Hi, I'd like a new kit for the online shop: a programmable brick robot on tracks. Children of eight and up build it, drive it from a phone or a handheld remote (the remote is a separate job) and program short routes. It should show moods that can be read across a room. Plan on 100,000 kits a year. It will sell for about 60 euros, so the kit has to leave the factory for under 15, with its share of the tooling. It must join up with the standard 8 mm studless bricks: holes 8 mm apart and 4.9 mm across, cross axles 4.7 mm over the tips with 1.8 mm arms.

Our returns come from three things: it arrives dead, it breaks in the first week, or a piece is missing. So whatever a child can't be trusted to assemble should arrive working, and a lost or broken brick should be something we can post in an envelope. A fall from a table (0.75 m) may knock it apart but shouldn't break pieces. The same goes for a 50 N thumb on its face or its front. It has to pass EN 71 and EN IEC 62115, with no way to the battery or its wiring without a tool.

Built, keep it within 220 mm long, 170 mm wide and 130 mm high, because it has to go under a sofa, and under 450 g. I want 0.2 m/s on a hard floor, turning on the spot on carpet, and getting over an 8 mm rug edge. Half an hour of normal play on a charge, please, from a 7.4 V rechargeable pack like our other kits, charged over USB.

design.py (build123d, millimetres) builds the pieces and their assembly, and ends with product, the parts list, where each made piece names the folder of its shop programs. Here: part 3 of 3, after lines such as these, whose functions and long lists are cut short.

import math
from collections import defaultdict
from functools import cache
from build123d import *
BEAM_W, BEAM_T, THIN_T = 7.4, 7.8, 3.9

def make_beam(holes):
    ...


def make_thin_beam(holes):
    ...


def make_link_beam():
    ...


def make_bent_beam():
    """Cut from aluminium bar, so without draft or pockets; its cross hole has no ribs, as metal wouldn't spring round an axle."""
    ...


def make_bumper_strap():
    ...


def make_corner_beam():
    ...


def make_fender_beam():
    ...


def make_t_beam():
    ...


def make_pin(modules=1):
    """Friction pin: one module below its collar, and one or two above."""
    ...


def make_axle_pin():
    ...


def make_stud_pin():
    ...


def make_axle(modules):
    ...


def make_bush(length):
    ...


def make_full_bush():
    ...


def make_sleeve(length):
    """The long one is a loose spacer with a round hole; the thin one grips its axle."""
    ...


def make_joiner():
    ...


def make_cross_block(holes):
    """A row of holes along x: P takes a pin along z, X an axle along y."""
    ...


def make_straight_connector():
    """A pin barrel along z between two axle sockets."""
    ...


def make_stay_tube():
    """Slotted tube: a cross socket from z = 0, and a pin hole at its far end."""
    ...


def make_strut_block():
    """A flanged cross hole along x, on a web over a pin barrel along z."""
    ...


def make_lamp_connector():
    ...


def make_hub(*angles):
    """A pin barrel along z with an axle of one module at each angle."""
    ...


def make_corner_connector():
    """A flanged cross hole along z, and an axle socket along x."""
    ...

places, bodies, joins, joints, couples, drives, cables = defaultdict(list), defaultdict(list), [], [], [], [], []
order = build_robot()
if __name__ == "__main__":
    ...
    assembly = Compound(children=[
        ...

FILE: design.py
        *[place * make_beam(6) for place in places["Yellow beam 6"]],  # Yellow beam 6
        *[place * make_beam(5) for place in places["Yellow beam 5"]],  # Yellow beam 5
        *[place * make_beam(5) for place in places["Dark beam 5"]],  # Dark beam 5
        *[place * make_bent_beam() for place in places["Bent beam"]],  # Bent beam
        *[place * make_bumper_strap() for place in places["Bumper strap"]],  # Bumper strap
        *[place * make_corner_beam() for place in places["Corner beam"]],  # Corner beam
        *[place * make_fender_beam() for place in places["Fender beam"]],  # Fender beam
        *[place * make_link_beam() for place in places["Link beam"]],  # Link beam
        *[place * make_t_beam() for place in places["Yellow T beam"]],  # Yellow T beam
        *[place * make_t_beam() for place in places["Black T beam"]],  # Black T beam
        *[place * make_thin_beam(2) for place in places["Thin beam 2"]],  # Thin beam 2
        *[place * make_thin_beam(3) for place in places["Thin beam 3"]],  # Thin beam 3
        *[place * make_thin_beam(4) for place in places["Thin beam 4"]],  # Thin beam 4
        *[place * make_cross_block("PX") for place in places["Dark cross block"]],  # Dark cross block
        *[place * make_cross_block("PX") for place in places["Yellow cross block"]],  # Yellow cross block
        *[place * make_cross_block("XPX") for place in places["Sill block"]],  # Sill block
        *[place * make_cross_block("PXP") for place in places["Post block"]],  # Post block
        *[place * make_cross_block("PPX") for place in places["Wing block"]],  # Wing block
        *[place * make_stay_tube() for place in places["Stay tube"]],  # Stay tube
        *[place * make_strut_block() for place in places["Strut block"]],  # Strut block
        *[place * make_straight_connector() for place in places["Straight connector"]],  # Straight connector
        *[place * make_lamp_connector() for place in places["Lamp connector"]],  # Lamp connector
        *[place * make_corner_connector() for place in places["Corner connector"]],  # Corner connector
        *[place * make_hub(0) for place in places["Dark hub"]],  # Dark hub
        *[place * make_hub(0, 180) for place in places["Yellow hub"]],  # Yellow hub
        *[place * make_hub(0, 180) for place in places["Grey hub"]],  # Grey hub
        *[place * make_hub(0, 90) for place in places["Angle hub"]],  # Angle hub
        *[place * make_joiner() for place in places["Joiner"]],  # Joiner
        *[place * make_sleeve(BEAM_T) for place in places["Grey sleeve"]],  # Grey sleeve
        *[place * make_sleeve(BEAM_T) for place in places["Dark sleeve"]],  # Dark sleeve
        *[place * make_sleeve(BEAM_T) for place in places["Yellow sleeve"]],  # Yellow sleeve
        *[place * make_sleeve(BEAM_T) for place in places["Tan sleeve"]],  # Tan sleeve
        *[place * make_sleeve(THIN_T) for place in places["Thin sleeve"]],  # Thin sleeve
        *[place * make_full_bush() for place in places["Black bush"]],  # Black bush
        *[place * make_full_bush() for place in places["Grey bush"]],  # Grey bush
        *[place * make_bush(THIN_T) for place in places["Half bush"]],  # Half bush
        *[place * make_axle(2) for place in places["Axle 2"]],  # Axle 2
        *[place * make_axle(3) for place in places["Axle 3"]],  # Axle 3
        *[place * make_axle(5) for place in places["Axle 5"]],  # Axle 5
        *[place * make_axle(5.5) for place in places["Axle 5.5"]],  # Axle 5.5
        *[place * make_axle(6) for place in places["Axle 6"]],  # Axle 6
        *[place * make_axle(7) for place in places["Axle 7"]],  # Axle 7
        *[place * make_axle(9) for place in places["Axle 9"]],  # Axle 9
        *[place * make_pin(1) for place in places["Black pin"]],  # Black pin
        *[place * make_pin(1) for place in places["Blue pin"]],  # Blue pin
        *[place * make_pin(2) for place in places["Long black pin"]],  # Long black pin
        *[place * make_pin(2) for place in places["Long blue pin"]],  # Long blue pin
        *[place * make_axle_pin() for place in places["Axle pin"]],  # Axle pin
        *[place * make_stud_pin() for place in places["Stud pin"]],  # Stud pin
    ])

    ABS, POM, PC, NYLON, ALUMINIUM = "ABS", "acetal (POM)", "PC", "PA6", "aluminium"
    YELLOW, LEMON, ORANGE, RED, DARK_RED, BLUE, TAN = (f"#{rgb} plastic" for rgb in ("f3cf1c", "f4f02a", "f07818", "d8232a", "6e1218", "145cc0", "c4b8a4"))
    WHITE, GREY, TRACK_GREY, DARK, CHARCOAL, BLACK = (f"#{rgb} plastic" for rgb in ("e9eaec", "9a9ea3", "80848a", "4c4f53", "38383b", "1b1b1d"))
    CLEAR_RED = "#c00814 plastic"
    MOTOR = "brushed DC motor, size 130 (FA-130 can and end bell), D-cut shaft ordered 4.6 long from the face, 7.4 V, 9200 rpm, 0.6 A at stall, with suppression capacitor and PTC stall protector"

    MATRIX = "LED dot matrix display 5 x 7, 0.7 inch, yellow, surface mount, 12 pads, 2 V 20 mA a dot"

    def made(folder, material, finish, **more):
        return {"folder": folder, "material": material, "finish": finish, **more}

    def tracks(left, right):
        return {"left drive": left, "left idler": left, "right drive": right, "right idler": right}

    product = {
        "name": "Programmable brick robot, tracked racer",
        "yearly": 100000,
        "pieces": {
            "Box tub": made("box_tub", ABS, BLACK),
            "Box lid": made("box_lid", ABS, DARK_RED),
            "Light pipe": made("light_pipe", PC, "clear"),
            "Pegged gear case": made("pegged_gear_case", ABS, WHITE),
            "Plain gear case": made("plain_gear_case", ABS, WHITE),
            "Motor pinion": made("motor_pinion", POM, WHITE),
            "First gear": made("first_gear", NYLON, TAN),
            "Second gear": made("second_gear", POM, WHITE),
            "Third gear": made("third_gear", NYLON, TAN),
            "Output gear": made("output_gear", POM, ORANGE),
            "Fixing piece": made("fixing_piece", ABS, BLACK),
            "Battery pad": made("battery_pad", "foam", "black rubber"),
            "Main board": made("main_board", "FR4", "#1d6b38 plastic"),
            "Sprocket": made("sprocket", ABS, DARK),
            "Track link": made("track_link", POM, TRACK_GREY),
            "Head front": made("head_front", ABS, CHARCOAL),
            "Head back": made("head_back", ABS, CHARCOAL),
            "Neck cover": made("neck_cover", ABS, CHARCOAL),
            "Eye pane": made("eye_pane", PC, "clear"),
            "Eye mask": made("eye_mask", ABS, BLACK),
            "Eye board": made("eye_board", "FR4", BLACK),
            "Hoop elbow": made("hoop_elbow", ABS, GREY),
            "Hoop leg": made("hoop_leg", ABS, DARK),
            "Hoop foot": made("hoop_foot", ABS, GREY),
            "Nose panel": made("nose_panel", ABS, YELLOW),
            "Wing": made("wing", ABS, YELLOW),
            "Left winglet": made("left_winglet", ABS, YELLOW),
            "Right winglet": made("right_winglet", ABS, YELLOW),
            "Left fender": made("left_fender", ABS, DARK),
            "Right fender": made("right_fender", ABS, DARK),
            "Tooth": made("tooth", ABS, YELLOW),
            "Lamp": made("lamp", PC, CLEAR_RED),
            "Lower beam": made("beam_13", ABS, BLACK),
            "Yellow beam 9": made("beam_9", ABS, YELLOW),
            "Yellow beam 6": made("beam_6", ABS, YELLOW),
            "Yellow beam 5": made("beam_5", ABS, YELLOW),
            "Dark beam 5": made("beam_5", ABS, DARK),
            "Bent beam": made("bent_beam", ALUMINIUM, GREY),
            "Bumper strap": made("bumper_strap", ABS, GREY),
            "Corner beam": made("corner_beam", ABS, DARK),
            "Fender beam": made("fender_beam", ABS, DARK),
            "Link beam": made("link_beam", ABS, DARK),
            "Yellow T beam": made("t_beam", ABS, YELLOW),
            "Black T beam": made("t_beam", ABS, BLACK),
            "Thin beam 2": made("thin_beam_2", ABS, YELLOW),
            "Thin beam 3": made("thin_beam_3", ABS, GREY),
            "Thin beam 4": made("thin_beam_4", ABS, DARK),
            "Dark cross block": made("cross_block", ABS, DARK),
            "Yellow cross block": made("cross_block", ABS, YELLOW),
            "Sill block": made("sill_block", ABS, GREY),
            "Post block": made("post_block", ABS, YELLOW),
            "Wing block": made("wing_block", ABS, YELLOW),
            "Stay tube": made("stay_tube", ABS, GREY),
            "Strut block": made("strut_block", ABS, GREY),
            "Straight connector": made("straight_connector", ABS, GREY),
            "Lamp connector": made("lamp_connector", ABS, YELLOW),
            "Corner connector": made("corner_connector", ABS, YELLOW),
            "Dark hub": made("end_hub", ABS, DARK),
            "Yellow hub": made("straight_hub", ABS, YELLOW),
            "Grey hub": made("straight_hub", ABS, GREY),
            "Angle hub": made("angle_hub", ABS, BLACK),
            "Joiner": made("joiner", ABS, GREY),
            "Grey sleeve": made("sleeve", ABS, GREY),
            "Dark sleeve": made("sleeve", ABS, DARK),
            "Yellow sleeve": made("sleeve", ABS, YELLOW),
            "Tan sleeve": made("sleeve", ABS, TAN),
            "Thin sleeve": made("thin_sleeve", ABS, GREY),
            "Black bush": made("bush", ABS, BLACK),
            "Grey bush": made("bush", ABS, GREY),
            "Half bush": made("half_bush", ABS, GREY),
            "Axle 2": made("axle_2", POM, RED),
            "Axle 3": made("axle_3", POM, DARK),
            "Axle 5": made("axle_5", ALUMINIUM, GREY),
            "Axle 5.5": made("axle_5_5", ALUMINIUM, GREY),
            "Axle 6": made("axle_6", POM, BLACK),
            "Axle 7": made("axle_7", ALUMINIUM, GREY),
            "Axle 9": made("axle_9", ALUMINIUM, GREY),
            "Black pin": made("pin", POM, BLACK),
            "Blue pin": made("pin", POM, BLUE),
            "Long black pin": made("long_pin", POM, BLACK),
            "Long blue pin": made("long_pin", POM, BLUE),
            "Axle pin": made("axle_pin", POM, BLUE),
            "Stud pin": made("stud_pin", POM, TAN),
            "Motor": {"bought": MOTOR, "material": "steel", "finish": "zinc steel", "grams": 17},
            "Motor shaft": {"bought": MOTOR, "material": "steel", "finish": "steel", "grams": 0.7},
            "Gear pin": {"bought": "ISO2338 2x18"},
            "Short screw": {"bought": "TAPPING 2.2x6.5"},
            "Long screw": {"bought": "TAPPING 2.2x9.5"},
            "Battery": {"bought": "lithium polymer pack 2S 602030, 7.4 V 300 mAh, high-rate 10C (3 A), with protection circuit, centre tap and 100k thermistor", "material": "lithium polymer", "finish": "#3a6fd0 plastic", "grams": 16},
            "Strain relief": {"bought": "strain relief, moulded on the four-core 2.6 mm lead", "material": "PVC", "finish": BLACK, "grams": 0.1},
            **{f"Socket {n} pole": {"bought": f"JST B{n}B-PH-K header, 2 A", "material": NYLON, "finish": WHITE, "grams": 0.05 * n} for n in (2, 4, 5)},
            **{f"Plug {n} pole": {"bought": f"JST PHR-{n} plug, 2 A", "material": NYLON, "finish": WHITE, "grams": 0.05 * n} for n in (2, 4)},
            "Head plug": {"bought": "JST PHR-5 plug, 2 A, with a grip moulded on the four-core lead", "material": NYLON, "finish": BLACK, "grams": 0.8},
            "Eye socket": {"bought": "JST S4B-ZR-SM4A header, 1 A", "material": NYLON, "finish": WHITE, "grams": 0.2},
            "Eye plug": {"bought": "JST ZHR-4 plug, 1 A", "material": NYLON, "finish": WHITE, "grams": 0.1},
            "Eye display": {"bought": MATRIX, "material": "epoxy", "finish": BLACK, "grams": 1.1},
            "Lit dots": {"bought": MATRIX, "material": "epoxy", "finish": LEMON, "grams": 0.1},
        },
        "bodies": bodies,
        "joins": joins,
        "joints": joints,
        "couples": couples,
        "drives": drives,
        # Battery rail: 7.4 V from the protected 3 A pack, 1.5 A at most, by four cores (minus, thermistor, centre tap, plus) and a 2 A plug to the main board, its fuse and power switch.
        # The switch is the stop: it cuts both motor bridges and the regulator.
        # Left and right motor: from one bridge each of the double driver, by two cores; a bridge chops at 0.61 A in a start, stall or reversal, and also brakes; each motor's PTC ends a stall.
        # Logic rail: 3.3 V, 0.25 A, from the regulator, for the radio module and, by the four-core head lead, which has a plug at each end, the driver of the two displays.
        # Charging rail: 5 V, 0.5 A, from the USB socket to the charger, which gives the pack 8.4 V at 0.25 A and balances its cells by the centre tap. No encoders, sensors or fans.
        "cables": cables,
        "rolls": {"along": [0, -1, 0], "wheels": [["left drive", "Sprocket-1"]], "driven_by": "left drive"},
        "order": order,
        "show": [
            {"light": True, "seconds": 0.5},
            {"move": tracks(360, 360), "seconds": 2, "steady": True},  # ahead
            {"move": tracks(360, 720), "seconds": 1.5, "steady": True},  # steer about the left track
            {"move": tracks(0, 360), "seconds": 2, "steady": True},  # back
        ],
        "spec": {"size": [192, 150, 116], "grams": 417, "volts": 7.4, "run_hours": 0.5, "use": "toy"},
    }
